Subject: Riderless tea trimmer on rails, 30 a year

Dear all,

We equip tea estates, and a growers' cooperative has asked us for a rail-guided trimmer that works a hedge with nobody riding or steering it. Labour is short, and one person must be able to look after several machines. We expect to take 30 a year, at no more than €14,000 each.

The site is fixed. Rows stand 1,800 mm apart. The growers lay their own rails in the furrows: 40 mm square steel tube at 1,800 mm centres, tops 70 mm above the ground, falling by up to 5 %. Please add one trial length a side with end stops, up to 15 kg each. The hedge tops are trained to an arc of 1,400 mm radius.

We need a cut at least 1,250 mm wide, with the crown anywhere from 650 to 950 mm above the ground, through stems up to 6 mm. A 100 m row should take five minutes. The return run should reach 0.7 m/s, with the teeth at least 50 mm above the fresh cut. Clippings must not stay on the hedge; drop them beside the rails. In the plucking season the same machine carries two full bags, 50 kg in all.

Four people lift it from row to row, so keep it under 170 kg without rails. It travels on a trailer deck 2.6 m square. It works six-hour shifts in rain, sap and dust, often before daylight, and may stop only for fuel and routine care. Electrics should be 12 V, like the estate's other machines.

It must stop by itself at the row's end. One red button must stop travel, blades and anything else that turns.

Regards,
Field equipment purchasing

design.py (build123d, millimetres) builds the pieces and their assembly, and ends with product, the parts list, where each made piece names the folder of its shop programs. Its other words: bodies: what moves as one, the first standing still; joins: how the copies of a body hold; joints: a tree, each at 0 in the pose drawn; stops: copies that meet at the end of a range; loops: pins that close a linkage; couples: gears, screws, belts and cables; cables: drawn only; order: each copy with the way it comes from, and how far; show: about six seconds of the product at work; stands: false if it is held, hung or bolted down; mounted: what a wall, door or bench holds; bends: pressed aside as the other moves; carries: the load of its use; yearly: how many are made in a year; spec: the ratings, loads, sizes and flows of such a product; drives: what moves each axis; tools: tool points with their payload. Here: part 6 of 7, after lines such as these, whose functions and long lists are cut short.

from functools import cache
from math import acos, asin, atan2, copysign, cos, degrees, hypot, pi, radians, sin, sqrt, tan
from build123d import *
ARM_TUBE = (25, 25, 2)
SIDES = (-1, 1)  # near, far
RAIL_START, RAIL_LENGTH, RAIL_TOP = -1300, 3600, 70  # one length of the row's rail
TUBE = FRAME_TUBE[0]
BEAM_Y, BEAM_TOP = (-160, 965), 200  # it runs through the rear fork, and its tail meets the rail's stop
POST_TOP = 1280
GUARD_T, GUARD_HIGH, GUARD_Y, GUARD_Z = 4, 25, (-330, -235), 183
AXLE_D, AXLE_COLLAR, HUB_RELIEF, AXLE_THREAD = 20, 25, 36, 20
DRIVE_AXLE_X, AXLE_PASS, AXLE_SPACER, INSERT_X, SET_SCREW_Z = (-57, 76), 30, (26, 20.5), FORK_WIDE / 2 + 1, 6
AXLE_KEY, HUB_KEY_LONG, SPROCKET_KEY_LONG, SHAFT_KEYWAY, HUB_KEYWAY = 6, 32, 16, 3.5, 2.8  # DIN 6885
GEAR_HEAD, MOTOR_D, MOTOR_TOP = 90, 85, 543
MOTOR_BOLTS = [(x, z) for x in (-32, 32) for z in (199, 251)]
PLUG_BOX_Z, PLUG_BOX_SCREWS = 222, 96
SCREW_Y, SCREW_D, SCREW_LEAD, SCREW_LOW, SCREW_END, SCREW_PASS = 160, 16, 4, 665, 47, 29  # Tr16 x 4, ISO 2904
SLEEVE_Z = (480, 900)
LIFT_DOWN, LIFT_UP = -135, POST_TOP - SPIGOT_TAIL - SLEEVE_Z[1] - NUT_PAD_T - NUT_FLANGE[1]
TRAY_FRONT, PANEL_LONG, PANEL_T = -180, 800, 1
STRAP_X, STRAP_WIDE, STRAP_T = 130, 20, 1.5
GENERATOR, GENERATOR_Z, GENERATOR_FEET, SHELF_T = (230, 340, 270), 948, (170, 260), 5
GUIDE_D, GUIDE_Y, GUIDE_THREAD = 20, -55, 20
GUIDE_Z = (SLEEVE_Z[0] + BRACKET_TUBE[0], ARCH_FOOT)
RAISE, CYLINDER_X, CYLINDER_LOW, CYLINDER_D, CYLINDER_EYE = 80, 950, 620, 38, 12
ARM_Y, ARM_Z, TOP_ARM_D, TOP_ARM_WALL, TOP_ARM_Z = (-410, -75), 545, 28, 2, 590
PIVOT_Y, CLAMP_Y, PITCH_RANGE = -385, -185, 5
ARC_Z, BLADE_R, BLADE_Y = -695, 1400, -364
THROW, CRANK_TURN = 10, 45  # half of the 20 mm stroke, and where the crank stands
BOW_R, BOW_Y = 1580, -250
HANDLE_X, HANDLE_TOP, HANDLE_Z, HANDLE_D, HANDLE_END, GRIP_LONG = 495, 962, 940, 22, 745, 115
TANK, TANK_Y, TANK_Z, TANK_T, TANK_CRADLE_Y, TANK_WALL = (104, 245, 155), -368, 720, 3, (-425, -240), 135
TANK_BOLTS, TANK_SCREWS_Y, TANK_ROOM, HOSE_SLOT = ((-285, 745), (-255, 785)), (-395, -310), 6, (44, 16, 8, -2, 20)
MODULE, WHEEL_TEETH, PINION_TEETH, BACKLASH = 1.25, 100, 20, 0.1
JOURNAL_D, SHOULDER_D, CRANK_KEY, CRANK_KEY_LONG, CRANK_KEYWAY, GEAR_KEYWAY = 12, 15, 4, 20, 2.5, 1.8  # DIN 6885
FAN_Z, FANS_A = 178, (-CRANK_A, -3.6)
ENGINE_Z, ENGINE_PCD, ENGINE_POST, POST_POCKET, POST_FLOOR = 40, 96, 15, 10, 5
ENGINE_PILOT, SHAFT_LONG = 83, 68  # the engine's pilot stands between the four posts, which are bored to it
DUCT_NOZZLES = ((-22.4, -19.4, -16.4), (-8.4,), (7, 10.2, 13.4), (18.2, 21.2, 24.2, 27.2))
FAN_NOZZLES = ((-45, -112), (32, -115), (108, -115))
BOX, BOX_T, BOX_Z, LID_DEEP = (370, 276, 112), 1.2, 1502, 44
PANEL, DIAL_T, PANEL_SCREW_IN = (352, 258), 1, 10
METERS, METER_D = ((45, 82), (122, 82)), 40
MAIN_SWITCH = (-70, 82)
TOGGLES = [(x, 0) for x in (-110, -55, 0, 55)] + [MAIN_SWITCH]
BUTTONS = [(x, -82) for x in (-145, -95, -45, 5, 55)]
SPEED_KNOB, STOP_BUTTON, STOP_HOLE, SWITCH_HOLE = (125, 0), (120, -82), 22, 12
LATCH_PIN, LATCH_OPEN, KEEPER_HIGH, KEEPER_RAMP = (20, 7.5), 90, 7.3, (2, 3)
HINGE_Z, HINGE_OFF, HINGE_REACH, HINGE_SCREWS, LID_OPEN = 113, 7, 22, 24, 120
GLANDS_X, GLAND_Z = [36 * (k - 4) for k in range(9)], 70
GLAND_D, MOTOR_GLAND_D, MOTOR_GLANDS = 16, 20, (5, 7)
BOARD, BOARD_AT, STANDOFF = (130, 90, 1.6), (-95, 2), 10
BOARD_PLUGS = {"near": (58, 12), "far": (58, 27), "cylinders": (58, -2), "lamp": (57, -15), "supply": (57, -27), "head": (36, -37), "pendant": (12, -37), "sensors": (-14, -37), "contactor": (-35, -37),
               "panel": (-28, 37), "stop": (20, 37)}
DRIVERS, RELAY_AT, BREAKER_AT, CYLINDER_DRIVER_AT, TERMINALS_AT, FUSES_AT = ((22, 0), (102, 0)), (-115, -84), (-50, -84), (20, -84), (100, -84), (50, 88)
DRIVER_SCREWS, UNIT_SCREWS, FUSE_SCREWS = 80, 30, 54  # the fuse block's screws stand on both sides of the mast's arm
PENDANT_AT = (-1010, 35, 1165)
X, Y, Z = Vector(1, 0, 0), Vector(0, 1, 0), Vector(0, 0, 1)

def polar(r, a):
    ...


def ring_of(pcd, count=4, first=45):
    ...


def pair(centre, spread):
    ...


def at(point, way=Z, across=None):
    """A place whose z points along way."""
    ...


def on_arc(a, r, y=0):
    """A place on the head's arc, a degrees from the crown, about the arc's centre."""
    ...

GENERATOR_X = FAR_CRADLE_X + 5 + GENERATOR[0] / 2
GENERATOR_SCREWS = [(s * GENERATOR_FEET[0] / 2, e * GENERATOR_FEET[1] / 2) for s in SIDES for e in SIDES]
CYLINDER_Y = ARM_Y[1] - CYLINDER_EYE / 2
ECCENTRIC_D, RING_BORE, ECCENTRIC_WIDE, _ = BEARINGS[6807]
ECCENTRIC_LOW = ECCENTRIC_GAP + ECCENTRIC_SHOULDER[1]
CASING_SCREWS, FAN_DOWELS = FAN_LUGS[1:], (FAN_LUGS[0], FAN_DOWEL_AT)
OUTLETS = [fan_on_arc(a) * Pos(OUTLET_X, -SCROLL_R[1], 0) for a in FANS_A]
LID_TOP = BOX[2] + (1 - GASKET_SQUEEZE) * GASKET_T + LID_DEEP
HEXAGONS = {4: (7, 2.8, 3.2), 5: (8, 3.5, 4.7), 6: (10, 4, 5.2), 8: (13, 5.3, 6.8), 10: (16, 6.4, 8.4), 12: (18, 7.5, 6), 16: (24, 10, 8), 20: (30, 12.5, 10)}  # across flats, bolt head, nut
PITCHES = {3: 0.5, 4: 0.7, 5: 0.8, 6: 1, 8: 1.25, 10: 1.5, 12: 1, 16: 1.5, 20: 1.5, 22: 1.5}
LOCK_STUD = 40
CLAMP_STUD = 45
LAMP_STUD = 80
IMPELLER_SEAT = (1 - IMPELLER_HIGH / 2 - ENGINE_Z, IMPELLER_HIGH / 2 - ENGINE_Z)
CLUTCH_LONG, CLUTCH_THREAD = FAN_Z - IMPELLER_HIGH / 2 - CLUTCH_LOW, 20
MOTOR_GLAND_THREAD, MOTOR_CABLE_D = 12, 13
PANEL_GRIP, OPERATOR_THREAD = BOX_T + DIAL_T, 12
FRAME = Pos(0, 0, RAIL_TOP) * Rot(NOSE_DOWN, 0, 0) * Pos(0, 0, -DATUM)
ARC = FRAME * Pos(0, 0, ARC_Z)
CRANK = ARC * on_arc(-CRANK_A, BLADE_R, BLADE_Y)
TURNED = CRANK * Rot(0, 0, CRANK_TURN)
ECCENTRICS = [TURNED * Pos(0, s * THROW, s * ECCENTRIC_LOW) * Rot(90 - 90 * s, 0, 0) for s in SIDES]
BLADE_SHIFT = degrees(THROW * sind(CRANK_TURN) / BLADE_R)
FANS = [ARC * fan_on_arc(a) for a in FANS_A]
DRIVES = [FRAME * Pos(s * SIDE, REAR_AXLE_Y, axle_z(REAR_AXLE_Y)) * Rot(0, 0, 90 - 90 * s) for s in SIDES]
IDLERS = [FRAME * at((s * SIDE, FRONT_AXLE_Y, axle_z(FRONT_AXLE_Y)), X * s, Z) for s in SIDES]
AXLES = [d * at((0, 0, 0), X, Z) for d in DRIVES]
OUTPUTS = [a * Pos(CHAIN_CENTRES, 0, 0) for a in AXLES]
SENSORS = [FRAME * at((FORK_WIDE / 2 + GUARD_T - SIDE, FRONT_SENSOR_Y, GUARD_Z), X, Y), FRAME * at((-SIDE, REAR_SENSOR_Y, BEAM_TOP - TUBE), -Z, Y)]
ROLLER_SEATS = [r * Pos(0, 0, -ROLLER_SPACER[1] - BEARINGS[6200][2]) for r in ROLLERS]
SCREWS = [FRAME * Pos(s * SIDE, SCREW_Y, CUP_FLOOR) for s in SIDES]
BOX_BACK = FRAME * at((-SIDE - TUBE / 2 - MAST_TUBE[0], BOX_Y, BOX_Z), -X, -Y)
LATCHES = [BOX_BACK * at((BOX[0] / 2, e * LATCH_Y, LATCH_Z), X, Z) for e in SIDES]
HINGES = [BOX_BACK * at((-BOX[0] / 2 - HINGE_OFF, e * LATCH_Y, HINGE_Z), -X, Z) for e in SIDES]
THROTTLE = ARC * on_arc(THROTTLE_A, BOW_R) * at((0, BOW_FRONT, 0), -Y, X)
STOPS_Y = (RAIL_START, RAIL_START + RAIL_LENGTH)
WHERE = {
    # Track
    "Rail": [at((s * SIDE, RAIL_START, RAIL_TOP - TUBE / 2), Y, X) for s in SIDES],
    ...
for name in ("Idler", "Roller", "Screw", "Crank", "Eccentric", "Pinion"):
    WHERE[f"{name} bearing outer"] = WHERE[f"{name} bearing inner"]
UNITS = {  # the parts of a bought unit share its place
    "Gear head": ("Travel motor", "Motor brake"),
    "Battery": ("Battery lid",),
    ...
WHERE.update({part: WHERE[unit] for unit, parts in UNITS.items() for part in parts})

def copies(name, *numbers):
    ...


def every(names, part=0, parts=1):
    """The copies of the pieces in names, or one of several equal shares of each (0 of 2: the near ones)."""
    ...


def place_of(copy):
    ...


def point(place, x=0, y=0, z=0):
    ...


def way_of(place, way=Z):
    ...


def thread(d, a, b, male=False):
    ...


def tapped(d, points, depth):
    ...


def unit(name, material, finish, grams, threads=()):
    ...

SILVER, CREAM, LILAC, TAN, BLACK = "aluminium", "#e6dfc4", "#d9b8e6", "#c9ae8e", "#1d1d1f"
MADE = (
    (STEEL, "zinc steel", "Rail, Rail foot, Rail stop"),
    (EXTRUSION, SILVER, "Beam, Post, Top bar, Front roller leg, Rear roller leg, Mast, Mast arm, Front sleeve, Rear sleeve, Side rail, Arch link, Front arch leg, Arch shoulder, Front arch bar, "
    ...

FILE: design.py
STANDARD = {
    "ISO4017 M6x12": "Tank screw, Tank cradle screw", "ISO4017 M6x16": "Motor screw, Shield bolt, Generator screw, Relay bolt", "ISO4017 M6x20": "Blade bolt",
    "ISO4017 M6x30": "Rod eye bolt", "ISO4017 M6x35": "Guide plate bolt", "ISO4017 M6x75": "Cylinder bolt",
    "ISO4017 M8x25": "Shelf bolt", "ISO4017 M8x70": "Strut bolt", "ISO4017 M8x45": "Guide bolt", "ISO4017 M8x60": "Top bar bolt", "ISO4017 M8x80": "Lamp bolt", "ISO4017 M8x120": "Near cradle bolt", "ISO4017 M8x170": "Far cradle bolt",
    "ISO4017 M10x20": "Axle bolt",
    "ISO4762 M5x12": "Casing screw, Engine screw", "ISO4762 M5x16": "Clutch housing screw, Stay screw, Nut screw", "ISO4762 M5x20": "Engine stay screw", "ISO4762 M5x65": "Case screw",
    "ISO4762 M6x12": "Box bolt", "ISO4762 M6x45": "Throttle screw", "ISO4762 M6x60": "Cover screw", "ISO4762 M8x25": "Flange screw", "ISO4762 M8x60": "Ear bolt", "ISO4762 M10x40": "Roller screw",
    "ISO7380 M3x6": "Board screw", "ISO7380 M4x8": "Unit screw", "ISO7380 M5x12": "Near fan screw, Batten screw, Earth screw", "ISO7380 M5x30": "Crown fan screw", "ISO10642 M3x6": "Yoke screw",
    "TAPPING 4.2x9.5": "Plug box screw, Panel screw, Latch screw, Hinge screw", "TAPPING 4.2x13": "Tray screw, Hood screw, Roof screw, Deflector screw, Nose screw, Skirt screw, Tie screw", "TAPPING 4.2x25": "Sensor screw, Mast cover screw",
    "ISO7040 M5": "Stay nut, Crown fan nut, Batten nut, Earth nut", "ISO7040 M6": "Shield nut, Hold-down nut, Cylinder nut, Rod eye nut, Throttle nut, Guide plate nut, Blade nut, Box nut, Relay nut",
    "ISO7040 M8": "Lamp arm nut, Cradle nut, Backbone nut", "ISO4032 M10": "Crank nut", "ISO4035 M12x1": "Switch nut", "ISO4035 M16x1.5": "Gland nut", "ISO4035 M20x1.5": "Motor gland nut",
    "ISO7089 M6": "Shield washer, Cylinder washer, Guide plate washer", "ISO7089 M8": "Flange washer, Top bar washer, Lamp washer, Cradle washer, Guide washer, Backbone washer", "ISO7089 M10": "Clamp washer",
    "ISO4026 M5x5": "Set screw", "ROD M6x200": "Hold-down rod", "ISO2338 4x10": "Fan dowel", "ISO2338 5x16": "Case dowel", "DIN6799 9": "Pitch clip",
    "CLINCH M6": "Clinch nut, Tank nut", "STANDOFF M3x10": "Standoff", "GLAND M16": "Gland",
    "BEARING 6004": "Idler bearing inner, Idler bearing outer", "BEARING 6200": "Roller bearing inner, Roller bearing outer", "BEARING 6201": "Screw bearing inner, Screw bearing outer",
    "BEARING 6001": "Crank bearing inner, Crank bearing outer, Pinion bearing inner, Pinion bearing outer",
}  # the bearings are sealed (2RS); screws without a lock nut go in with threadlocker, which isn't drawn
GEARMOTOR = "gear motor 12 V 200 W, right-angle 20:1, with spring-applied brake and speed pulses"
ENGINE = "two-stroke petrol motor 42 cm3, 1.6 kW, governed to 8000 r/min, with recoil starter, stop button and stop lead; shaft keyed, with M10 left-hand end"
CYLINDER = "electric cylinder 12 V 40 W, 750 N, 10 mm/s, 80 mm stroke, self-locking, with end switches and Hall pulses every 0.1 mm"
SCREW_SET, FLANGE_UNIT = "lead screw Tr16x4 with bronze flange nut", "flange bearing unit UFL004, sealed, with locking collar"
GENERATOR_SET, BATTERY_SET = "petrol generator 900 VA with 12 V 40 A charging outlet and stop lead", "lead-acid battery 12 V 36 Ah"
TANK_SET, THROTTLE_SET = "fuel tank 3 l with vented cap and two taps", "spring-return throttle actuator 12 V 10 W with two pull wires"  # they set the governors, and each engine takes the fuel that its own load needs
LATCH_SET, HINGE_SET = "toggle latch, locking past centre", "cranked enclosure hinge with a stop at 120 degrees"
OPERATOR = [thread(STOP_HOLE, (0, 0, 0), (0, 0, -OPERATOR_THREAD), True)]
NIPPLE = unit("grease nipple DIN 71412 M6", "steel", "zinc steel", 3, [thread(6, (0, 0, 0), (0, 0, -5), True)])
BOUGHT = {
    "Gear head": unit(GEARMOTOR, "aluminium", "#9a9a94 paint", 1900, [thread(6, (x, s * GEAR_HEAD / 2, z), (x, s * (GEAR_HEAD / 2 - 14), z)) for x, z in MOTOR_BOLTS for s in SIDES]),
    "Travel motor": unit(GEARMOTOR, "steel", "#8c8a80 paint", 2600),
    "Motor brake": unit(GEARMOTOR, "steel", "#a9a79e paint", 700),
    "Output shaft": unit(GEARMOTOR, "steel", "steel", 380),
    "Tyre": unit("press-on polyurethane tyre 120 x 100 x 40", "TPU", "#4a4036 plastic", 165),
    "Flange bearing": unit(FLANGE_UNIT, "zinc", "zinc steel", 170),
    "Flange bearing insert": unit(FLANGE_UNIT, "steel", "steel", 50),
    "Flange nut": unit("self-clinching nut M8", "steel", "zinc steel", 4, [thread(8, (0, 0, -2), (0, 0, 5.5))]),
    "Sprocket": unit("sprocket 06C, 16 teeth, bore 20 with keyway", "steel", "blackened steel", 115, [thread(5, (AXLE_D / 2 + HUB_KEYWAY, 0, SET_SCREW_Z), (17, 0, SET_SCREW_Z))]),
    "Chain": unit("roller chain ISO 606 06C, 60 links", "steel", "blackened steel", 190),
    "Hub key": unit("parallel key DIN 6885 A 6x6x32", "steel", "steel", 9),
    "Sprocket key": unit("parallel key DIN 6885 A 6x6x16", "steel", "steel", 4),
    "Crank key": unit("parallel key DIN 6885 A 4x4x20", "steel", "steel", 2),
    "Impeller key": unit("parallel key DIN 6885 A 4x4x20", "steel", "steel", 2),
    "Plug box": unit("sealed motor plug box 12 V 40 A, 6 poles", "ABS", "#d8d8d2 plastic", 90),
    "End sensor": unit("photoelectric sensor 12 V, 400 mm range, NPN, normally closed", "PBT-GF30", f"{BLACK} plastic", 40),
    "Top bar cap": unit("ribbed tube cap 40 x 40", "LDPE", "#9b9b98 plastic", 8),
    "Arch cap": unit("ribbed tube cap 40 x 40", "LDPE", "#9b9b98 plastic", 8),
    "Cable strap": unit("cable tie strap 20 mm with buckle", "PA6", f"{BLACK} plastic", 8),
    "Tie mount": unit("screw-on saddle for a cable tie", "PA6", "#dcdcd4 plastic", 1),
    "Mast cap": unit("ribbed tube cap 30 x 40", "LDPE", "#9b9b98 plastic", 6),
    "Beam cap": unit("ribbed tube cap 40 x 40", "LDPE", "#9b9b98 plastic", 8),
    "Spine cap": unit("ribbed tube cap 60 x 20", "LDPE", "#9b9b98 plastic", 6),
    "Mouth bar cap": unit("ribbed tube cap 20", "LDPE", "#9b9b98 plastic", 2),
    "Leg cap": unit("ribbed tube cap 30 x 30", "LDPE", "#9b9b98 plastic", 4),

    "Stringer cap": unit("ribbed tube cap 40 x 40, for a 2 mm wall", "LDPE", "#9b9b98 plastic", 8),
    "Lamp arm cap": unit("ribbed tube cap 25 x 25", "LDPE", "#9b9b98 plastic", 3),
    "Bracket cap": unit("ribbed tube cap 30 x 50", "LDPE", "#9b9b98 plastic", 7),
    "Stop pin": unit("slotted spring pin ISO 8752 8x50", "stainless steel", "stainless steel", 12),
    "Hand wheel pin": unit("slotted spring pin ISO 8752 4x30", "stainless steel", "stainless steel", 2),
    "Circlip": unit("circlip DIN 472 30x1.2", "stainless steel", "stainless steel", 2),
    "Cup clip": unit("circlip DIN 472 32x1.2", "stainless steel", "stainless steel", 2),
    "Spigot clip": unit("circlip DIN 471 22x1.2", "stainless steel", "stainless steel", 1.5),
    "Crank clip": unit("circlip DIN 472 28x1.2", "spring steel", "blackened steel", 2),
    "Eccentric clip": unit("circlip DIN 471 35x1.5", "spring steel", "blackened steel", 4),
    "Yoke pin": unit("slotted spring pin ISO 8752 4x8", "spring steel", "blackened steel", 0.5),
    "Handle cap": unit("ribbed tube cap 40 x 40", "LDPE", f"{BLACK} plastic", 8),
    "Lead screw": unit(SCREW_SET, "stainless steel", "steel", 880),
    "Lead nut": unit(SCREW_SET, "bronze", "bronze", 250),
    "Hand wheel": unit("hand wheel 130 with revolving handle and steel hub, bore 12", "PA6-GF30", f"{BLACK} plastic", 240),
    "Lock knob": unit("star knob 48 with stud M10x40", "PA6-GF30", f"{BLACK} plastic", 60, [thread(10, (0, 0, 0), (0, 0, -LOCK_STUD), True)]),
    "Clamp knob": unit("star knob 48 with bush M10", "PA6-GF30", f"{BLACK} plastic", 45, tapped(10, [(0, 0)], 20)),
    "Clamp stud": unit("ribbed press-in stud M10x45", "steel", "zinc steel", 33, [thread(10, (0, 0, -ARM_TUBE[0] - 2), (0, 0, -CLAMP_STUD), True)]),
    "Slider bush": unit("plain bush ISO 4379 20 x 26 x 20, bronze, with grease grooves", "bronze", "bronze", 37),
    "Rod wiper": unit("rod wiper seal 20 x 26 x 4, steel-cased", "rubber", "black rubber", 2),
    "Slider nipple": NIPPLE,
    "Cylinder": unit(CYLINDER, "aluminium", f"{BLACK} paint", 750),
    "Cylinder rod": unit(CYLINDER, "stainless steel", "stainless steel", 130),
    "Battery": unit(BATTERY_SET, "PP", "#e8e8e4 plastic", 9200),
    "Battery lid": unit(BATTERY_SET, "PP", f"{BLACK} plastic", 500),
    "Terminal boot": unit("battery terminal clamp with boot and 80 A fuse", "rubber", "#c8321e plastic", 60),
    "Generator": unit(GENERATOR_SET, "steel", f"{CREAM} paint", 12700),
    "Generator base": unit(GENERATOR_SET, "steel", f"{BLACK} paint", 1100, tapped(6, GENERATOR_SCREWS, 14)),
    "Generator cover": unit(GENERATOR_SET, "steel", f"{BLACK} paint", 700),
    "Generator grille": unit(GENERATOR_SET, "PP", f"{BLACK} plastic", 40),
    "Generator socket": unit(GENERATOR_SET, "PP", f"{BLACK} plastic", 60),
    "Generator switch": unit(GENERATOR_SET, "PP", f"{BLACK} plastic", 15),
    "Lamp": unit("LED work lamp 12 V 18 W with stud M8x80", "aluminium", f"{CREAM} paint", 450, [thread(8, (0, 0, 0), (0, 0, -LAMP_STUD), True)]),
    "Grip": unit("handle grip for 22 mm tube", "rubber", "black rubber", 45),
    "Head plug": unit("sealed plug and socket 12 V 5 A, 5 poles, in a ribbed tube cap 40 x 40", "PA6", f"{BLACK} plastic", 70),
    "Tank": unit(TANK_SET, "HDPE", "#e3d9a0 plastic", 450, tapped(6, [(0, y - TANK_Y) for y in TANK_SCREWS_Y], 12)),
    "Tank cap": unit(TANK_SET, "HDPE", f"{BLACK} plastic", 30),
    "Throttle motor": unit(THROTTLE_SET, "steel", f"{BLACK} paint", 520),
    "Throttle gear": unit(THROTTLE_SET, "aluminium", SILVER, 180),
    "Ignition relay": unit("sealed relay, coil 12 V 1 W, two normally closed contacts 400 V 2 A, on a steel foot", "PBT-GF30", f"{BLACK} plastic", 70),
    "Generator relay": unit("sealed relay, coil 12 V 1 W, two normally closed contacts 400 V 2 A, on a steel foot", "PBT-GF30", f"{BLACK} plastic", 70),
    "Engine": unit(ENGINE, "aluminium", "#8e8c86 paint", 2750, tapped(5, ring_of(ENGINE_PCD), 10)),
    "Engine shroud": unit(ENGINE, "PA6-GF30", f"{CREAM} plastic", 220),
    "Recoil starter": unit(ENGINE, "aluminium", "#b9b9b4 paint", 260),
    "Air cleaner": unit(ENGINE, "PP", f"{BLACK} plastic", 130),
    "Engine switch": unit(ENGINE, "PA6", "#c8281e plastic", 5),
    "Primer": unit(ENGINE, "PP", "#c8281e plastic", 3),
    "Engine shaft": unit(ENGINE, "steel", "steel", 210, [thread(10, (0, 0, IMPELLER_SEAT[0]), (0, 0, -SHAFT_LONG), True)]),
    "Impeller nut": unit("nylon-insert nut M10 left-hand", "steel", "zinc steel", 11, tapped(10, [(0, 0)], HEXAGONS[10][2] + 3)),
    "Clutch": unit("centrifugal clutch 52 mm, hub M10 left-hand, drum on its own bearing with a socket for a 10 mm shaft with a flat", "steel", "steel", 330, [thread(10, (0, 0, CLUTCH_LONG), (0, 0, CLUTCH_LONG - CLUTCH_THREAD))]),
    "Eccentric bearing inner": unit("ball bearing 6807 2RS C4", "steel", "steel", 12),
    "Eccentric bearing outer": unit("ball bearing 6807 2RS C4", "steel", "steel", 17),
    "Grease nipple": NIPPLE,
    "Duct hose": unit("rubber coupling sleeve for 70 mm pipe", "rubber EPDM", "black rubber", 80),
    "Outlet clamp": unit("worm-drive hose clamp 60-80", "stainless steel", "stainless steel", 28),
    "Joint clamp": unit("worm-drive hose clamp 50-70", "stainless steel", "stainless steel", 26),
    "Travel driver": unit("DC motor driver 12 V 40 A with brake output", "aluminium", f"{BLACK} paint", 280, tapped(4, pair((0, 0), DRIVER_SCREWS), 10)),
    "Cylinder driver": unit("two-channel DC motor driver 12 V 10 A, fused, synchronising by Hall pulses, with fault output", "aluminium", f"{BLACK} paint", 90, tapped(4, pair((0, 0), UNIT_SCREWS), 10)),
    "Contactor": unit("contactor 100 A, coil 12 V 6 W", "PA6", f"{BLACK} plastic", 190, tapped(4, pair((0, 0), UNIT_SCREWS), 10)),
    "Breaker": unit("thermal circuit breaker 12 V 80 A", "bakelite", f"{BLACK} plastic", 110, tapped(4, pair((0, 0), UNIT_SCREWS), 10)),
    "Terminal strip": unit("terminal strip 8 poles 100 A", "PA6", "grey plastic", 110, tapped(4, pair((0, 0), UNIT_SCREWS), 10)),
    "Fuse block": unit("covered fuse block 12 V, four separate ways: 5 A, 10 A, 40 A and 40 A", "PA6", f"{BLACK} plastic", 130, tapped(4, pair((0, 0), FUSE_SCREWS), 10)),
    "Motor gland": unit("cable gland M20x1.5, for cables of 10 to 14 mm", "PA6", f"{BLACK} plastic", 14, [thread(MOTOR_GLAND_D, (0, 0, 0), (0, 0, -MOTOR_GLAND_THREAD), True)]),
    "Meter": unit("snap-in panel meter 48 x 48, 12 V", "ABS", "#cfcfc8 plastic", 45),
    "Speed knob": unit("potentiometer 10k with knob, 22 mm", "ABS", "#b8b8b4 plastic", 25, OPERATOR),
    "Stop button": unit("emergency stop switch 22 mm, 12 V 10 A, normally closed", "PA6", "#c8281e plastic", 45, OPERATOR),
    "Toggle switch": unit("toggle switch 12 V 5 A, M12 bush", "PA6", "chrome", 22, [thread(SWITCH_HOLE, (0, 0, -PANEL_GRIP), (0, 0, 9), True)]),
    "Push button": unit("sealed push-button switch 12 V 2 A, M12", "PA6", "#6a6a66 plastic", 6, [thread(SWITCH_HOLE, (0, 0, 0), (0, 0, -OPERATOR_THREAD), True)]),
    "Ring nut": unit("ring nut M22x1.5", "PA6", f"{BLACK} plastic", 2, tapped(STOP_HOLE, [(0, 0)], 6)),
    "Vent": unit("snap-in enclosure vent with a water-tight membrane", "PA6", f"{BLACK} plastic", 2),
    "Lid gasket": unit("clip-on edge seal, EPDM foam, for 1.2 mm sheet", "foam", f"{CREAM} plastic", 45),
    "Latch": unit(LATCH_SET, "stainless steel", "stainless steel", 16),
    "Latch lever": unit(LATCH_SET, "stainless steel", "stainless steel", 12),
    "Box hinge": unit(HINGE_SET, "stainless steel", "stainless steel", 28),
    "Lid hinge": unit(HINGE_SET, "stainless steel", "stainless steel", 26),
    "Latch keeper": unit("keeper for a toggle latch", "stainless steel", "stainless steel", 6),
    "Pendant": unit("pendant switch 12 V, start and stop", "ABS", "#dcdcd4 plastic", 140),
}
PIECES = {name: {"folder": name.lower().replace(" ", "_").replace("-", "_"), "material": material, "finish": finish} for material, finish, names in MADE for name in names.split(", ")}
PIECES |= {name: {"bought": size} for size, names in STANDARD.items() for name in names.split(", ")} | BOUGHT

HANDS = tuple(enumerate(("near", "far")))
LEVELS = tuple(enumerate(("lower", "upper")))
BODIES = {"track": every("Rail, Rail foot, Rail stop")}
for k, hand in HANDS:
    BODIES |= {
        f"{hand} idler": every("Idler hub, Idler bearing outer", k, 2) + every("Tyre", 2 * k, 4),
        f"{hand} axle": every("Drive hub, Drive axle, Hub key, Axle spacer, Flange bearing insert", k, 2) + every("Tyre", 2 * k + 1, 4) + every("Sprocket, Sprocket key, Set screw", 2 * k, 4),
        f"{hand} motor": every("Output shaft", k, 2) + every("Sprocket, Sprocket key, Set screw", 2 * k + 1, 4),
        f"{hand} screw": every("Lead screw, Screw bearing inner, Hand wheel, Hand wheel pin", k, 2),
        f"{hand} lock": every("Lock knob", k, 2),
        f"{hand} clamp": every("Clamp knob", k, 2),
    }
BODIES |= {f"roller {k + 1}": [roller, f"Roller bearing outer-{k + 1}", f"Circlip-{k + 1}"] for k, roller in enumerate(every("Near roller, Far roller"))}
for k, level in LEVELS:
    BODIES |= {f"{level} blade": [f"{level.capitalize()} blade-1"] + every("Yoke, Yoke screw, Yoke pin", k, 2), f"{level} ring": every("Eccentric bearing outer, Eccentric ring", k, 2)}
BODIES["pendant"] = every("Pendant")
BODIES["lid"] = every("Lid, Panel, Panel screw, Meter, Toggle switch, Push button, Switch nut, Speed knob, Stop button, Ring nut, Latch keeper, Lid hinge") + every("Latch screw, Hinge screw", 1, 2)
BODIES |= {f"{level} latch": every("Latch lever", k, 2) for k, level in LEVELS}
BODIES["crank"] = every("Crank, Crank bearing inner, Eccentric bearing inner, Eccentric clip, Crank key, Gear wheel, Crank nut")
BODIES["near fan"] = every("Engine shaft, Impeller, Impeller key", 0, 2) + every("Clutch, Pinion, Pinion bearing inner")  # the clutch as engaged; at idle it lets the pinion stand
BODIES["crown fan"] = every("Engine shaft, Impeller, Impeller key", 1, 2) + every("Impeller nut")


def remaining(first, last, more=""):
    """The copies of the pieces from first to last in WHERE, and of more, that no other body has taken."""
    names, taken = list(WHERE), {c for body in BODIES.values() for c in body}
    return [c for c in every(", ".join(names[names.index(first):names.index(last) + 1]) + more) if c not in taken]


BODIES["arms"] = every("Slider, Slider bush, Rod wiper, Slider nipple, Arm lug, Lower arm, Upper arm, Arm end, Cylinder rod, Rod eye bolt, Rod eye nut, Pitch pin, Pitch clip, Clamp stud, Clamp washer")
BODIES["carriage"] = remaining("Front sleeve", "Clamp knob", ", Battery lid, " + ", ".join(UNITS["Generator"])) + every("Tie mount, Tie screw", 2, 5) + every("Tie mount, Tie screw", 3, 5)
BODIES["head"] = remaining("Near end plate", "Nozzle", ", Crank bearing outer, Pinion bearing outer, Tank cap, Throttle gear, Engine shroud, Recoil starter, Air cleaner") + every("Tie mount, Tie screw", 4, 5)
BODIES["frame"] = remaining("Beam", "Engine shaft")


def joined(kind, *pairs):
    """Each pair names two pieces, or lists their copies; the copies of the one are shared evenly among the other's."""
    lists = [[every(side) if isinstance(side, str) else side for side in two] for two in pairs]
    return [[a[k * len(a) // n], b[k * len(b) // n], kind] for a, b in lists for n in [max(len(a), len(b))] for k in range(n)]


FRONT_REAR = [f"{end} sleeve-{k}" for k in (1, 2) for end in ("Front", "Rear")]
ARCH_LEGS = [f"{end} arch leg-{k}" for k in (1, 2) for end in ("Front", "Rear")]
DUCTS = every("Near duct, Duct stub, Mid duct, Far duct")
NOZZLE_SEATS = [fan for fan in every("Fan bottom") for _ in FAN_NOZZLES] + [name for name, row in zip(DUCTS, DUCT_NOZZLES) for _ in row]
JOINS = joined(
    "weld",  # MIG on the track, TIG on aluminium
    ("Rail foot", "Rail"), ("Rail stop", "Rail"),
    ("Post", "Beam"), ("Post plug", "Post"), ("Front fork", "Beam"), ("Rear fork", "Beam"), ("Wheel guard", "Front fork"), ("Motor plate", "Rear fork"),
    ("Fork web", "Beam"), (copies("Fork web", 1, 2, 5, 6), "Front fork"), (copies("Fork web", 3, 4, 7, 8), "Rear fork"),
    ("Front roller leg", "Beam"), ("Rear roller leg", "Beam"), (copies("Roller foot", 1, 2, 5, 6), "Front roller leg"), (copies("Roller foot", 3, 4, 7, 8), "Rear roller leg"),
    ("Leg rib", "Roller foot"), ("Leg rib", [f"{end} roller leg-{k + 2 * side}" for side in range(2) for end in ("Front", "Rear") for k in (1, 2)]),
    ("Mast", copies("Top bar", 1)), ("Mast arm", "Mast"),
    ("Side rail", "Front sleeve"), ("Side rail", "Rear sleeve"), ("Nut pad", copies("Side rail", 2, 4)), ("Lock boss", "Front sleeve"), ("Arch link", FRONT_REAR), ("Arch link", ARCH_LEGS),
    ("Arch shoulder", "Front arch leg"), ("Arch shoulder", "Front arch bar"), ("Arch gusset", "Front arch leg"), ("Post saddle", "Front arch bar"), ("Front hanger", "Post saddle"),
    ("Rear arch leg", "Rear arch bar"), ("Arch brace", "Rear arch leg"), ("Arch brace", "Rear arch bar"), ("Arch stay", "Rear arch bar"), ("Arch stay", "Rear hanger"), ("Rear hanger", "Rear arch bar"),
    ("Front hanger, Rear hanger", "Spine"), ("Mouth bar, Front hood bow, Rear hood bow", "Spine"), ("Stringer stub", FRONT_REAR), ("Stringer stub", "Stringer"),
    ("Hoop", copies("Stringer", 1)), ("Hoop", copies("Stringer", 2)), ("Upright", "Stringer"), ("Upright", every("Roof bow") * 2),
    ("Top bracket", "Front sleeve"), ("Low bracket", "Front sleeve"), ("Lashing eye", FRONT_REAR[:2]),
    ("Arm lug", "Slider"), ("Lower arm", "Arm lug"), ("Upper arm", "Arm lug"), ("Arm end", "Lower arm"), ("Arm end", "Upper arm"),
    ("Near end plate, Far end plate", "Head bow"), ("Near end plate, Far end plate", "Backbone"), ("Head bow", "Backbone"), ("Head strut", "Backbone"), ("Head strut", "Head bow"), ("Engine stay", "Head bow"),
    ("Handle post", "Head bow"), ("Handle", "Handle post"), ("Duct stay", "Head bow"), ("Fan mount", "Head bow"), ("Fan rib", "Fan mount"), ("Fan rib", "Head bow"),
) + joined(
    "press",
    ("Stop pin", "Post"), ("Top bar cap", "Top bar"), ("Mast cap", "Mast, Mast arm"), ("Arch cap", "Rear arch bar"), ("Stringer cap", "Stringer"), ("Lamp arm cap", "Lamp arm"),
    ("Bracket cap", "Top bracket, Low bracket"), ("Beam cap", "Beam"), ("Spine cap", "Spine"), ("Mouth bar cap", "Mouth bar"), (copies("Leg cap", 1, 2, 5, 6), "Front roller leg"), (copies("Leg cap", 3, 4, 7, 8), "Rear roller leg"),
    ("Bearing cup", "Top bar"), ("Screw bearing outer", "Bearing cup"), ("Screw bearing inner", "Lead screw"), ("Hand wheel pin", "Lead screw"),
    ("Idler bearing outer", "Idler hub"), ("Idler bearing inner", "Idler axle"), (copies("Tyre", 1, 3), "Idler hub"), (copies("Tyre", 2, 4), "Drive hub"),
    ("Clinch nut", "Rear fork"), ("Flange nut", "Rear fork"), ("Tank nut", "Tank cradle"),
    ("Roller bearing outer", "Near roller, Far roller"), ("Slider bush", "Slider"), ("Rod wiper", "Slider"), ("Clamp stud", "Lower arm"), ("Grip", "Handle"), ("Head plug, Handle cap", "Handle post"),
    ("Crank bearing outer", "Yoke case, Gear case"), (copies("Crank bearing inner", 2), "Crank"), ("Eccentric bearing inner", "Crank"), (copies("Pinion bearing outer", 2), "Gear cover"), (copies("Pinion bearing inner", 1), "Pinion"),
    ("Eccentric bearing outer", "Eccentric ring"), ("Yoke pin", "Yoke"), ("Yoke pin", "Lower blade, Upper blade"),
    ("Case dowel", "Gear case"), ("Fan dowel", "Fan bottom"), ("Standoff", "Box"), ("Lid gasket", "Box"), ("Duct hose", "Near duct, Duct stub"),
    ("Flange bearing insert", "Drive axle"),  # it slides on, and the unit's eccentric collar locks it
    ("Terminal boot", "Battery lid"),  # the clamp inside the boot is screwed tight on the pole
) + joined(
    "glue",  # epoxy; the felt is self-adhesive
    ("Sleeve bush", FRONT_REAR), ("Nozzle", NOZZLE_SEATS), ("Duct tip", "Far duct"), ("Wiper", "Gear case"), ("Lower wiper", "Yoke case"),
) + joined(
    "tie", ("Cable strap", "Rear arch bar"),
) + joined(
    "sew", ("Near hood, Far hood", "Near hood tail, Far hood tail"), ("Near hood tail", "Far hood tail"),
) + joined(
    "snap", ("Pitch clip", "Pitch pin"), ("Eccentric clip", "Crank"), ("Crank clip", "Gear case"), ("Circlip", "Near roller, Far roller"), ("Cup clip", "Bearing cup"), ("Spigot clip", "Bearing cup"), ("Meter", "Lid"), ("Vent", "Box"),
) + joined(
    "clamp", ("Outlet clamp", "Near duct, Mid duct"), ("Joint clamp", "Far duct, Duct stub"),
) + joined(
    "rests", ("Battery", "Battery tray"),  # the hold-down clamps it there
)


def hinge(name, on, place, way=Z, moves=None, **more):
    return {"name": name, "type": "hinge", "on": on, "moves": moves or name, "at": point(place), "axis": way_of(place, way), **more}


def slide(name, on, moves, place, way, low, high, **more):
    return {**hinge(name, on, place, way, moves), "type": "slide", "range": [round(low, 2), round(high, 2)], **more}


RAIL_END_Y = (point(FRAME, 0, GUARD_Y[0], GUARD_Z + GUARD_HIGH / 2)[1], point(FRAME, 0, BEAM_Y[1] + 3, BEAM_TOP - TUBE + 1)[1])
TRAVEL = (RAIL_END_Y[1] - STOPS_Y[1], RAIL_END_Y[0] - STOPS_Y[0])
BLADE_SWING = degrees(THROW / BLADE_R)
JOINTS = [
    slide("travel", "track", "frame", Pos(0, 0, RAIL_TOP), -Y, *TRAVEL, lifts_off=True),  # in the field it runs the length of the row
    slide("lift", "frame", "carriage", FRAME * Pos(0, SCREW_Y, SLEEVE_Z[1]), Z, LIFT_DOWN, LIFT_UP, holds_by=["Lead screw-1", "Lead nut-1"], after={"near lock": 180, "far lock": 180}),
    slide("raise", "carriage", "arms", FRAME * Pos(0, GUIDE_Y, GUIDE_Z[0]), Z, 0, RAISE),
    hinge("pitch", "arms", FRAME * Pos(0, PIVOT_Y, ARM_Z), X, "head", range=[-PITCH_RANGE, PITCH_RANGE], holds_by=["Clamp washer-1", "Near end plate-1"], after={"near clamp": 180, "far clamp": 180}),
    hinge("crank", "head", CRANK),
    hinge("near fan", "head", FANS[0]),
    hinge("crown fan", "head", FANS[1]),
    {**hinge("pendant", "frame", WHERE["Pendant"][0]), "type": "ball", "slack": True},  # it hangs on its cable
    hinge("lid", "frame", HINGES[0], -Y, range=[0, LID_OPEN], holds_by=["Latch lever-1", "Latch keeper-1"], after={f"{level} latch": LATCH_OPEN for _, level in LEVELS}),
    *[hinge(f"{level} latch", "frame", LATCHES[k] * Pos(LATCH_PIN[0], 0, LATCH_PIN[1]), -Y, range=[0, LATCH_OPEN], holds_by=[f"Latch-{k + 1}", f"Latch lever-{k + 1}"]) for k, level in LEVELS],
    *[hinge(f"roller {k + 1}", "frame", place) for k, place in enumerate(ROLLER_SEATS)],
]
COUPLES = [{"follows": "near fan", "drive": "crank", "ratio": -WHEEL_TEETH / PINION_TEETH, "between": ["Pinion-1", "Gear wheel-1"]}]
LOOPS, STOPS = [], [
    {"joint": "travel", "at": round(TRAVEL[0], 2), "between": ["Beam cap-2", "Rail stop-2"]},
    {"joint": "travel", "at": round(TRAVEL[1], 2), "between": ["Wheel guard-1", "Rail stop-1"]},
    {"joint": "lift", "at": LIFT_DOWN, "between": ["Sleeve bush-1", "Stop pin-1"]},
    {"joint": "lift", "at": LIFT_UP, "between": ["Lead nut-1", "Bearing cup-1"]},
    {"joint": "raise", "at": 0, "between": ["Slider-1", "Low bracket-1"]},
    {"joint": "raise", "at": RAISE, "between": ["Cylinder rod-1", "Cylinder-1"]},
    *[{"joint": "pitch", "at": s * PITCH_RANGE, "between": ["Near end plate-1", "Clamp stud-1"]} for s in SIDES],
    {"joint": "lid", "at": LID_OPEN, "between": ["Lid hinge-1", "Box hinge-1"]},
    *[{"joint": f"{level} latch", "at": LATCH_OPEN, "between": [f"Latch lever-{k + 1}", f"Latch-{k + 1}"]} for k, level in LEVELS],
]
for k, hand in HANDS:
    JOINTS += [
        hinge(f"{hand} idler", "frame", IDLERS[k], Z * SIDES[k]),
        hinge(f"{hand} axle", "frame", AXLES[k], Z * SIDES[k]),
        hinge(f"{hand} motor", "frame", OUTPUTS[k], Z * SIDES[k]),
        hinge(f"{hand} screw", "frame", SCREWS[k]),
        {**hinge(f"{hand} lock", "carriage", WHERE["Lock knob"][k]), "type": "screw", "pitch": PITCHES[10], "range": [0, 15 * 360], "comes_out": True},
        {**hinge(f"{hand} clamp", "arms", WHERE["Clamp knob"][k]), "type": "screw", "pitch": PITCHES[10], "range": [0, 10 * 360], "comes_out": True},
    ]
    COUPLES += [
        {"follows": f"{hand} idler", "drive": "travel", "friction": True, "between": [f"Tyre-{2 * k + 1}", f"Rail-{k + 1}"]},
        {"follows": f"{hand} axle", "drive": "travel", "friction": True, "between": [f"Tyre-{2 * k + 2}", f"Rail-{k + 1}"]},
        {"follows": f"{hand} motor", "drive": f"{hand} axle", "between": [f"Sprocket-{2 * k + 2}", f"Sprocket-{2 * k + 1}"], "belt": f"Chain-{k + 1}"},
        {"follows": f"{hand} screw", "drive": "lift", "ratio": -360 / SCREW_LEAD, "between": [f"Lead screw-{k + 1}", f"Lead nut-{k + 1}"], "unit": True},  # each is turned by its own hand wheel, a few turns at a time
    ]
for k, level in LEVELS:  # a blade slides on its bushes along the arc, which counts as a hinge about the arc's centre
    pin = TURNED * Pos(0, SIDES[k] * THROW, SIDES[k] * (ECCENTRIC_LOW + ECCENTRIC_WIDE / 2))
    JOINTS += [hinge(f"{level} ring", "crank", pin), hinge(f"{level} blade", "head", ARC * Pos(0, BLADE_Y, 0), Y, range=[e * BLADE_SWING + SIDES[k] * BLADE_SHIFT for e in SIDES])]
    LOOPS += [{"between": [f"{level} blade", f"{level} ring"], "type": "slot", "at": point(pin), "axis": way_of(CRANK), "along": way_of(CRANK, Y)}]


def put(these, way=Z, travel=80, frame=None):
    """One step a copy. It comes from way, which counts in frame or else in the copy's own coordinates."""
    these = every(these) if isinstance(these, str) else these
    return [{"put": [c], "from": way_of(frame or place_of(c), way), "travel": travel} for c in these]


def lead(these, *moves, frame=FRAME):
    """One step a copy. It leaves its place by these moves, which count in frame."""
    return [{"put": [c], "path": [[round(move.length * v, 3) for v in way_of(frame, move)] for move in moves]} for c in (every(these) if isinstance(these, str) else these)]


def together(these, way=Z, frame=None, travel=150):
    """The parts of a bought unit, or a group, in one step."""
    return [{"put": these, "from": way_of(frame or place_of(these[0]), way), "travel": travel}]


def bearing(name, number, way=Z):
    return together([f"{name} bearing inner-{number}", f"{name} bearing outer-{number}"], way)


def group(name, *steps):
    return [{"group": name, "steps": [s for some in steps for s in some]}]


def side_frame(k, hand):
    own = lambda names: every(names, k, 2)
    out, first = X * SIDES[k], 2 * k + 1
    rollers = [(f"roller {n + 1}", n + 1) for n in range(4 * k, 4 * k + 4)]
    return [
        *group(f"{hand} idler", put(own("Idler hub")), put([f"Tyre-{first}"]), bearing("Idler", first), put(own("Idler axle")), bearing("Idler", first + 1), put(own("Idler spacer"))),
        *group(f"{hand} wheel", put(own("Drive hub")), put([f"Tyre-{first + 1}"])),
        *group(f"{hand} fork", put(own("Rear fork")), put(own("Clinch nut, Flange nut"), travel=25)),
        *group(f"{hand} shaft", put(own("Drive axle")), put(own("Hub key"), X)),
        *[step for name, n in rollers for step in group(name, put(BODIES[name][:1]), bearing("Roller", n, -Z), put([f"Circlip-{n}"]))],
        *group(
            f"{hand} side frame",
            put(own("Beam, Front fork"), frame=FRAME), together([f"@{hand} fork"], Z, FRAME), put(own("Fork web"), -Z, frame=FRAME),
            put(own("Motor plate, Post, Post plug"), frame=FRAME), put(own("Wheel guard")), put(own("Front roller leg, Rear roller leg, Roller foot"), -Z), put(own("Leg rib"), X, 30),
            put(own("Stop pin, Leg cap")), put(own("Beam cap"), travel=30),
            together([f"@{hand} idler"], -Z, FRAME), put(own("Axle bolt")), together([f"@{hand} wheel"], -Z, FRAME), together([f"@{hand} shaft"], out, FRAME), put(own("Axle spacer")),
            *[together([f"Flange bearing-{n}", f"Flange bearing insert-{n}"]) for n in (first, first + 1)], put(own("Flange washer, Flange screw")),
            together(own("Gear head, Travel motor, Motor brake, Output shaft"), Z, FRAME), put(own("Motor screw")), put(own("Sprocket key"), X), put(own("Sprocket")), put(own("Set screw"), travel=12),
            [{"put": own("Chain"), "in_place": "threaded"}], put(own("Cover spacer")), put(own("Chain cover"), -Z), put(own("Cover screw, Plug box, Plug box screw")),
            put(every("End sensor, Sensor screw") if hand == "near" else []),
            put(own("Roller spacer"), -Z), *[together([f"@{name}"], -Z, FRAME) for name, _ in rollers], put(own("Roller screw")),
        ),
    ]


def arm(k, hand):
    own = lambda names: every(names, k, 2)
    return group(f"{hand} arm", put(own("Slider")), put(own("Arm lug"), X), put(own("Lower arm, Upper arm, Arm end"), -Y, frame=FRAME),
                 put(own("Slider bush, Rod wiper")[::2], -Z), put(own("Slider bush, Rod wiper")[1::2]), put(own("Slider nipple, Guide rod")))


def top_bar(k, hand):
    own = lambda names: every(names, k, 2)
    return group(f"{hand} top bar", put(own("Top bar")), put(every("Mast, Mast arm, Mast cap") if hand == "near" else []), put(own("Top bar cap, Bearing cup")),
                 put(own("Spigot clip"), -Z), bearing("Screw", k + 1), put(own("Cup clip")))


def engine(k, name, nut):
    own = lambda names: every(names, k, 2)
    return group(name, together(own("Engine, Engine shroud, Recoil starter, Air cleaner, Engine switch, Primer, Engine shaft")), put(own("Fan top"), -Z), put(own("Engine screw")),
                 put(own("Impeller key"), X, 20), put(own("Impeller"), -Z), put(nut, -Z, frame=FANS[k]))


CARRIAGE = group(
    "carriage",
    put("Front sleeve, Rear sleeve"), put("Side rail, Arch link, Stringer stub", frame=FRAME), put("Lock boss, Nut pad"), put("Lashing eye", X), put("Stringer", -Z, frame=FRAME),
    put("Hoop, Upright, Roof bow, Front arch leg, Rear arch leg, Arch shoulder, Front arch bar, Rear arch bar", frame=FRAME), put("Arch brace", Y, frame=FRAME),
    put("Post saddle, Front hanger", -Z), put("Rear hanger, Arch stay", Y, frame=FRAME), put("Spine, Mouth bar, Arch gusset, Top bracket, Low bracket", -Y, frame=FRAME), put("Front hood bow, Rear hood bow"),
    [{"put": [c], "path": [[6 * v for v in way_of(place_of(c), -Z)], [SLEEVE_Z[1] * v for v in way_of(FRAME)]]} for c in every("Lock pad")],
    put("Sleeve bush, Arch cap, Stringer cap, Spine cap, Mouth bar cap, Lock knob"), put("Bracket cap", travel=15), put("Tray panel", Y, PANEL_LONG * 2), put("Tray screw"),
    *[lead(f"{hand.capitalize()} deflector", Y * -270, X * 50 * SIDES[k], Z * 600) for k, hand in HANDS], put("Deflector nose", travel=400), put("Nose screw, Roof, Roof screw, Deflector screw"),
    lead("Near hood tail, Far hood tail", Z * 30, Y * 100, Z * 700), lead("Near hood, Far hood", Z * 5, Y * -900),
    put("Edge batten, Spine batten, Hood screw, Roof batten, Batten screw, Batten nut"), put("Skirt", -Z, frame=FRAME), put("Skirt screw, Near shield, Far shield, Shield washer, Shield bolt, Shield nut"),
    put("Lamp arm, Lamp sleeve, Lamp", frame=FRAME), put("Lamp arm cap, Lamp washer, Lamp bolt, Lamp arm nut"), put("Side rail sleeve"), put("Bracket sleeve, Cylinder sleeve", -Z),
)
CUTTER = [
    *[step for k, level in LEVELS for step in group(f"{level} blade", put([f"{level.capitalize()} blade-1"]), put(every("Yoke", k, 2), Z * SIDES[k]), put(every("Yoke pin, Yoke screw", k, 2)))],
    *[step for k, level in LEVELS for step in group(f"{level} ring", put(every("Eccentric ring", k, 2)), bearing("Eccentric", k + 1))],
    *group("crank", put("Crank"), *[together([f"@{level} ring"], Z, ECCENTRICS[k]) for k, level in LEVELS], put("Eccentric clip")),
    *group("yoke case", put("Yoke case"), bearing("Crank", 1), put("Lower wiper", frame=CRANK), put(copies("Grease nipple", 2))),
    *group("gear case", put("Gear case"), put(copies("Case dowel", 1, 2), -Z), put(copies("Case dowel", 3, 4)), bearing("Crank", 2), put("Crank clip"), put("Wiper", -Z, frame=CRANK)),
    *group("pinion", put("Pinion"), bearing("Pinion", 1, -Z)),  # it goes in ahead of the wheel, whose rim lies over this bearing
    *group("gear cover", put("Gear cover"), bearing("Pinion", 2, -Z), put(copies("Grease nipple", 1))),
    *engine(0, "near engine", "Clutch"), *engine(1, "crown engine", "Impeller nut"),
]
HEAD = group(
    "head",
    put("Backbone, Head strut, Head bow"), put("Near end plate", -X, frame=FRAME), put("Far end plate", X, frame=FRAME), put("Handle post, Handle"), put("Engine stay, Duct stay, Fan mount", -Y, frame=FRAME), put("Fan rib", -Y),
    put("Backbone sleeve", -Z), put("Guide plate", -Z), put("Guide plate sleeve, Apron, Ramp, Guide plate bolt, Guide plate washer, Guide plate nut", travel=40),
    together(["@gear case"], -Y, CRANK), put("Ear bolt", travel=70), put("Backbone washer, Backbone nut"), together(["@upper blade"], -Z, CRANK), together(["@crank"], -Z, CRANK), together(["@lower blade"], -Z, CRANK),
    put("Blade bush", -Z), put("Blade bolt"), put("Blade nut", travel=12), together(["@yoke case"], -Z, CRANK), lead("Crank key", X * CRANK_KEY, Z * 60, frame=TURNED), together(["@pinion"], Z, CRANK, 80), put("Gear wheel, Crank nut"),
    together(["@gear cover"], Z, CRANK, 70), put("Case screw, Clutch housing, Clutch housing screw"), put(copies("Fan bottom", 1)), put("Near fan screw"), put(every("Fan dowel", 0, 2)),
    together(["@near engine"], Z, FANS[0]), put(every("Casing screw")[:-len(CASING_SCREWS)] + every("Engine stay screw"), travel=55),
    put("Throttle sleeve"), together(every("Throttle motor, Throttle gear")), put("Throttle screw"), put("Ignition relay, Throttle nut"),
    put(copies("Outlet clamp", 1)), put("Near duct", X, 40, ARC * OUTLETS[0]), put("Duct hose"), put("Duct stub", Z, 40, place_of("Duct hose-1")), put(copies("Joint clamp", 2), travel=60), put(every("Stay screw, Stay nut", 0, 2), travel=25),
    put("Fan seat"), put(copies("Fan bottom", 2)), put("Crown fan screw, Crown fan nut"), put(every("Fan dowel", 1, 2)), together(["@crown engine"], Z, FANS[1]), put(every("Casing screw")[-len(CASING_SCREWS):], travel=55),
    put(copies("Outlet clamp", 2)), put("Mid duct", X, 40, ARC * OUTLETS[1]),
    put(copies("Joint clamp", 1)), put("Far duct", Z, 40, place_of("Joint clamp-1")), put("Duct tip"), put(every("Stay screw, Stay nut", 1, 2), travel=25), put("Nozzle", -Z),
    put("Tank cradle"), put("Tank nut", travel=25), put("Tank cradle screw"), together(every("Tank, Tank cap")), put("Tank screw, Grip, Head plug, Handle cap"),
)
CONTROL_BOX = [
    *group("lid", put("Lid, Panel, Panel screw"), put("Meter, Speed knob, Stop button, Ring nut, Push button"), put("Toggle switch", -Z), put("Switch nut"), put("Latch keeper"), put(every("Latch screw", 1, 2))),
    *group("box", put("Box"), put("Standoff", -Z), put("Vent, Earth screw, Earth nut"),
           put("Board, Board screw, Travel driver, Contactor, Breaker, Cylinder driver, Terminal strip, Fuse block, Unit screw, Gland, Gland nut, Motor gland, Motor gland nut, Lid gasket")),
]
ORDER = [
    *put("Rail foot, Rail, Rail stop", frame=Location()),
    *[step for k, hand in HANDS for step in side_frame(k, hand) + together([f"@{hand} side frame"], Z, FRAME) + top_bar(k, hand) + arm(k, hand)],
    *CARRIAGE, *together(["@carriage"], Z, FRAME, POST_TOP),
    *[step for k, hand in HANDS for step in together(every("Lead screw, Lead nut", k, 2), travel=300) + put(every("Nut screw", k, 2)) + together([f"@{hand} top bar"], Z, FRAME) + together([f"@{hand} arm"], -Y, FRAME)],
    *put("Top bar sleeve, Top bar washer, Top bar bolt, Hand wheel, Hand wheel pin, Guide washer, Guide bolt"),
    *[step for k in range(2) for step in together(every("Cylinder, Cylinder rod", k, 2), X * SIDES[k], FRAME)], *put("Cylinder bolt, Cylinder washer, Cylinder nut, Rod eye bolt, Rod eye nut"),
    *CUTTER, *HEAD, *lead(["@head"], Z * 120, Y * -500), *put("Pitch pin"), *put("Pitch clip", -X), *put("Clamp stud"), *put("Clamp washer, Clamp knob", travel=25),
    *group("generator", together(every("Generator, " + ", ".join(UNITS["Generator"]))), put("Generator shelf", -Z), put("Generator screw, Generator relay, Relay bolt, Relay nut")),
    *put("Battery tray, Cradle spacer"), *together(["@generator"], X, FRAME), *put("Cradle", travel=260), *put("Near cradle bolt, Far cradle bolt"),
    *put("Shelf strut", -Y, frame=FRAME), *put("Strut bolt, Shelf bolt"), *put(copies("Cradle washer", 1, 2, 3, 4) + copies("Cradle nut", 1, 2, 3, 4, 5, 6), travel=14),
    *lead(copies("Cradle washer", 5, 6) + copies("Cradle nut", 7, 8), X * -16, Z * -200), *[step for k, s in enumerate(SIDES) for step in lead(copies("Cradle nut", 9 + k), X * -18, Y * 300 * s)],
    *together(every("Battery, Battery lid"), travel=60), *put("Terminal boot, Hold-down", travel=30), *put("Hold-down rod"), *put("Hold-down nut", travel=22),
    *CONTROL_BOX, *together(["@box"], Z, BOX_BACK), *put("Box bolt, Box nut, Mast cover, Mast cover screw"), *together(["@lid"], Z, BOX_BACK),
    *[step for k in range(2) for names in ("Box hinge, Lid hinge", "Latch, Latch lever") for step in together(every(names, k, 2))], *put("Hinge screw"), *put(every("Latch screw", 0, 2)), *put("Pendant"),
    *put("Tie mount, Tie screw", travel=25), {"put": ["Cable strap-1"], "in_place": "tied"},
]


def cable(d, *runs, finish="black rubber"):
    """Each run is a body, the place that its points count in, and the points."""
    return {"d": d, "finish": finish, "through": [[body, point(place, *p)] for body, place, *points in runs for p in points]}


def from_box(gland, *inside):
    """From a terminal in the box out through a gland."""
    x = GLANDS_X[gland]
    return ("frame", BOX_BACK, *inside, *[(x, -BOX[1] / 2 + y, GLAND_Z) for y in (16, 0, -16, -32)])


def coil(turns, *points, r=12):
    """The points of a coiled cord that hangs through points."""
    line = Edge.make_spline([Vector(p) for p in points])
    rings = [(line @ (k / 6 / turns), line % (k / 6 / turns), 60 * k) for k in range(3, 6 * turns - 2)]
    return [tuple((at(p, t, t.cross(Y)) * Pos(*polar(r, a), 0)).position) for p, t, a in rings]


def top_of(centre, high, x=0, y=0):
    return centre[0] + x, centre[1] + y, BOX_T + high


def along_bow(a0, a1, r, y):
    count = int(abs(a1 - a0) / 5)
    return [tuple(on_arc(a0 + (a1 - a0) * k / count, r, y).position) for k in range(count + 1)]


def on_board(plug):
    x, y = BOARD_PLUGS.get(plug, plug)
    return BOARD_AT[0] + x, BOARD_AT[1] + y, STANDOFF + BOARD[2]


LOOM_Y, LOOM_Z = -41, 124
LOOM_IN_LID = ((-164, -14, LOOM_Z), (-167, 30, 118))
LOOM_IN_BOX = ((-166, 76, 104), (-156, 108, 94), (-130, 106, 78), (-122, 72, 62))
LOOM_ENDS = {"panel": ((-123, 42, 42),), "stop": ((-104, 52, 52), (-78, 42, 36))}


def panel_lead(k, x, y, deep):
    """From a part in the lid to its plug on the board, as strand k of the loom."""
    z, plug = LID_TOP + DIAL_T - deep, "stop" if (x, y) in (MAIN_SWITCH, STOP_BUTTON) else "panel"
    strand = Vector(1.5 * (k % 4 - 1.5), 1.5 * (k % 4 - 1.5), 2 * (k // 4 - 1.5))
    lid, box = ([tuple(Vector(p) + strand) for p in way] for way in ([*[(s, LOOM_Y, LOOM_Z) for s in range(-140, x - 10, 40)][::-1], *LOOM_IN_LID], LOOM_IN_BOX + LOOM_ENDS[plug]))
    return cable(2, ("lid", BOX_BACK, (x, y, z), (x, y, z - 8), (x, (y + LOOM_Y) / 2, z - 14), *lid), ("frame", BOX_BACK, *box, on_board(plug)), finish=RED if plug == "stop" else "grey plastic")


def fuse(way, end):
    """One way of the fuse block; end is 1 where it is fed, and -1 where its branch leaves."""
    return top_of(FUSES_AT, 35, 26 * (way - 1.5), 15 * end)


def fuse_link(a, b):
    """A loop of wire from the feed of one way to the feed of another."""
    p, q = Vector(fuse(a, 1)), Vector(fuse(b, 1))
    return [tuple(p + (q - p) * share + Z * high) for share, high in ((0, 0), (0.15, 10), (0.5, 15), (0.85, 10), (1, 0))]


HEAD_COIL = coil(30, (-890, -62, 1270), (-860, -110, 1100), (-755, -160, 1005), (-630, -205, 980), (-535, -238, 1020))
CYLINDER_COIL = coil(32, (-872, -50, 1250), (-872, -100, 900), (-880, -112, 640))
DUSTY, RED = "#8a7358 plastic", "#b02418 plastic"

FUEL_RUNS = (  # under the bow; the near engine's passes behind the crown fan's rib
    along_bow(26, 12, BOW_R - 24, BOW_Y - 5) + along_bow(5, -8, BOW_R - 26, BOW_Y + 24) + along_bow(-13, -19, BOW_R - 24, BOW_Y - 20),
    along_bow(26, FANS_A[1] + 14, BOW_R - 24, BOW_Y - 20),
)
FUEL_WAY = ((190, 85, -50), (135, -15, -5), (70, -62, 16), (0, -82, 18), (-58, -54, 24), (-68, 5, 36), (-68, 44, 42))
PANEL_PARTS = sorted([(*q, 22) for q in TOGGLES + BUTTONS] + [(*q, 24) for q in METERS] + [(*SPEED_KNOB, 30), (*STOP_BUTTON, 40)])
CABLES = [
    # battery plus and minus, each with a loop for the lift
    cable(9, from_box(0, top_of(BREAKER_AT, 45, -10), (-85, -72, 66), (-120, -80, 72)), ("frame", FRAME, (-1008, 1010, 1270), (-1000, 880, 1165), (-985, 600, 1105), (-965, 400, 1190), (-940, 300, 1295), (-945, 235, 1300), (-975, 200, 1220), (-990, 130, 1110)),
          ("carriage", FRAME, (-1000, 170, 1010), (-1005, 290, 990), (-1020, 290, 900), (-1033, 190, 840), (-1033, 166, 777))),
    cable(9, from_box(8, top_of(TERMINALS_AT, 25, 30, 14), (136, -84, 56)), ("frame", FRAME, (-1000, 725, 1270), (-965, 660, 1270), (-935, 560, 1322), (-930, 420, 1322), (-945, 345, 1280), (-970, 300, 1160), (-985, 340, 1060)),
          ("carriage", FRAME, (-1000, 480, 1020), (-1020, 500, 920), (-1030, 390, 860), (-1033, 356, 805), (-1033, 353, 765))),
    # generator to battery, under both upper side rails and over the rear arch; its plus goes on to the fuse in the boot
    cable(11, ("carriage", FRAME, (GENERATOR_X - GENERATOR[0] / 2 - 12, 547, 1018), (945, 551, 1008), (936, 560, 975), (936, 564, 900), (932, 565, 850), (900, 566, 824), (860, 568, 836), (834, 572, 900),
              (820, 582, 1050), (812, 588, 1200), (805, 590, 1340), (770, 592, 1385), (600, 596, 1386), (STRAP_X + 120, 607, 1387), (STRAP_X, 607, 1387), (0, 598, 1387), (-400, 594, 1387),
              (-740, 595, 1387), (-810, 590, 1340), (-812, 585, 1100), (-830, 520, 880), (-850, 430, 810), (-920, 380, 790), (-990, 360, 775), (-1025, 354, 760)), finish=DUSTY),
    cable(6, ("carriage", FRAME, (-990, 360, 775), (-1005, 320, 772), (-1028, 250, 765), (-1033, 185, 762)), finish=RED),
    # near travel motor, and the short leads of both motors
    cable(MOTOR_CABLE_D, from_box(5, top_of(DRIVERS[0], 40, 8, 38), (32, 5, 62), (35, -60, GLAND_Z)), ("frame", FRAME, (-1005, 835, 1260), (-975, 740, 1180), (-940, 665, 1080), (-935, 662, 800), (-945, 680, 560), (-985, 780, 440), (-1000, 840, 380), (-1000, 845, 330))),
    *[cable(MOTOR_CABLE_D, ("frame", d, (100, 10, PLUG_BOX_Z + 40), (100, 14, PLUG_BOX_Z + 85), (85, 18, PLUG_BOX_Z + 135), (MOTOR_D / 2 - 2, 14, PLUG_BOX_Z + 165))) for d in DRIVES],
    # far travel motor
    cable(MOTOR_CABLE_D, from_box(7, top_of(DRIVERS[1], 40, 4, 38), (106, 5, 62), (108, -60, GLAND_Z)), ("frame", FRAME, (-1002, 790, 1265), (-975, 840, 1240), (-925, 830, 1290), (-900, 770, 1335), (-892, 660, 1333), (-862, 570, 1308), (-850, 450, 1150), (-845, 330, 1150), (-850, 330, 1280)),
          ("carriage", FRAME, (-830, 450, 1390), (-770, 580, 1405), (-650, 630, 1388), (-420, 648, 1386), (0, 644, 1387), (STRAP_X, 632, 1387.5), (230, 632, 1388), (450, 632, 1389), (680, 632, 1392), (790, 632, 1402), (845, 660, 1330)),
          ("frame", FRAME, (850, 720, 1150), (870, 790, 1130), (900, 810, 1250), (915, 770, 1335), (935, 700, 1310), (935, 700, 1000), (940, 700, 600), (985, 790, 440), (1000, 840, 380), (1000, 845, 330)), finish=DUSTY),
    # pendant
    cable(7, from_box(2, on_board("pendant"), (-79, -45, 48), (-72, -85, GLAND_Z)), ("frame", FRAME, (-1008, 940, 1270), (-985, 860, 1225), (-950, 790, 1262), (-938, 690, 1255), (-930, 560, 1300), (-915, 420, 1326), (-915, 220, 1325), (-945, 110, 1320), (-1000, 45, 1250)), ("pendant", FRAME, PENDANT_AT)),
    # coiled cord to the head's plug, and on to the throttle actuator
    cable(5, from_box(3, on_board("head"), (-53, -45, 50), (-38, -85, GLAND_Z)), ("frame", FRAME, (-1005, 905, 1265), (-965, 860, 1250), (-905, 810, 1290), (-886, 740, 1326), (-886, 400, 1324), (-875, 160, 1322), (-884, 20, 1325), (-886, -35, 1315), *HEAD_COIL[:90]),
          ("head", FRAME, *HEAD_COIL[90:], (-526, -244, 1054), (-505, -250, 1068), (-HANDLE_X, BOW_Y, HANDLE_TOP + 78))),
    cable(5, ("head", FRAME, (-HANDLE_X + 15, BOW_Y, HANDLE_TOP + 14), (-440, -256, 968), (-370, -285, 945)), ("head", THROTTLE, (30, 75, 50), (40, 52, 55))),
    # coiled cord to the near cylinder, and on to the far one behind the front arch
    cable(7, from_box(4, top_of(CYLINDER_DRIVER_AT, 28, -8, 18), (8, -78, 56)), ("frame", FRAME, (-1005, 875, 1255), (-960, 840, 1215), (-890, 810, 1250), (-872, 740, 1300), (-875, 400, 1305), (-868, 160, 1305), (-872, 10, 1305), (-872, -36, 1290), *CYLINDER_COIL[:96]),
          ("carriage", FRAME, *CYLINDER_COIL[96:], (-905, -118, 640), (-945, -125, 690), (-950, -118, 770), (-CYLINDER_X, CYLINDER_Y - CYLINDER_D / 2, 795))),
    cable(6, ("carriage", FRAME, (-931, CYLINDER_Y, 820), (-890, -90, 822), (-840, -60, 822), (-825, 0, 825), (-800, 31, 870), (-785, 28, 1020), (-545, 27, 1267), (0, 27, 1267), (545, 27, 1267), (785, 28, 1020), (800, 31, 870),
              (825, 0, 825), (840, -60, 822), (890, -90, 822), (931, CYLINDER_Y, 820))),
    # on from the far cylinder to the generator's relay, and the generator's stop lead
    cable(4, ("carriage", FRAME, (CYLINDER_X, CYLINDER_Y + CYLINDER_D / 2, 810), (946, -35, 812), (936, 20, 828), (929, 100, 856), (929, 220, 884), (933, 320, 899), (944, 385, 908), (957, 417, 912))),
    cable(4, ("carriage", FRAME, (957, 463, 912), (950, 480, 930), (954, 484, 975), (966, 478, 1040), (GENERATOR_X - GENERATOR[0] / 2, 474, 1085))),
    # end sensors
    cable(5, from_box(1, on_board("sensors"), (-106, -42, 55), (-108, -80, GLAND_Z)), ("frame", FRAME, (-1008, 975, 1265), (-975, 850, 1170), (-925, 690, 1100), (-905, 655, 950), (-905, 655, 400), (-870, 700, 260), (-845, 790, 200), (-848, 880, 175), (-862, 940, 154)), ("frame", SENSORS[1], (2, 12, 8))),
    cable(5, ("frame", SENSORS[1], (-10, 12, 8)), ("frame", FRAME, (-860, 928, 148), (-846, 860, 148), (-840, 775, 170), (-840, 735, 205), (-864, 640, 192), (-872, 480, 184), (-874, 280, 180), (-872, 100, 182), (-842, -60, 205), (-850, -200, 190)), ("frame", SENSORS[0], (20, 0, 8))),
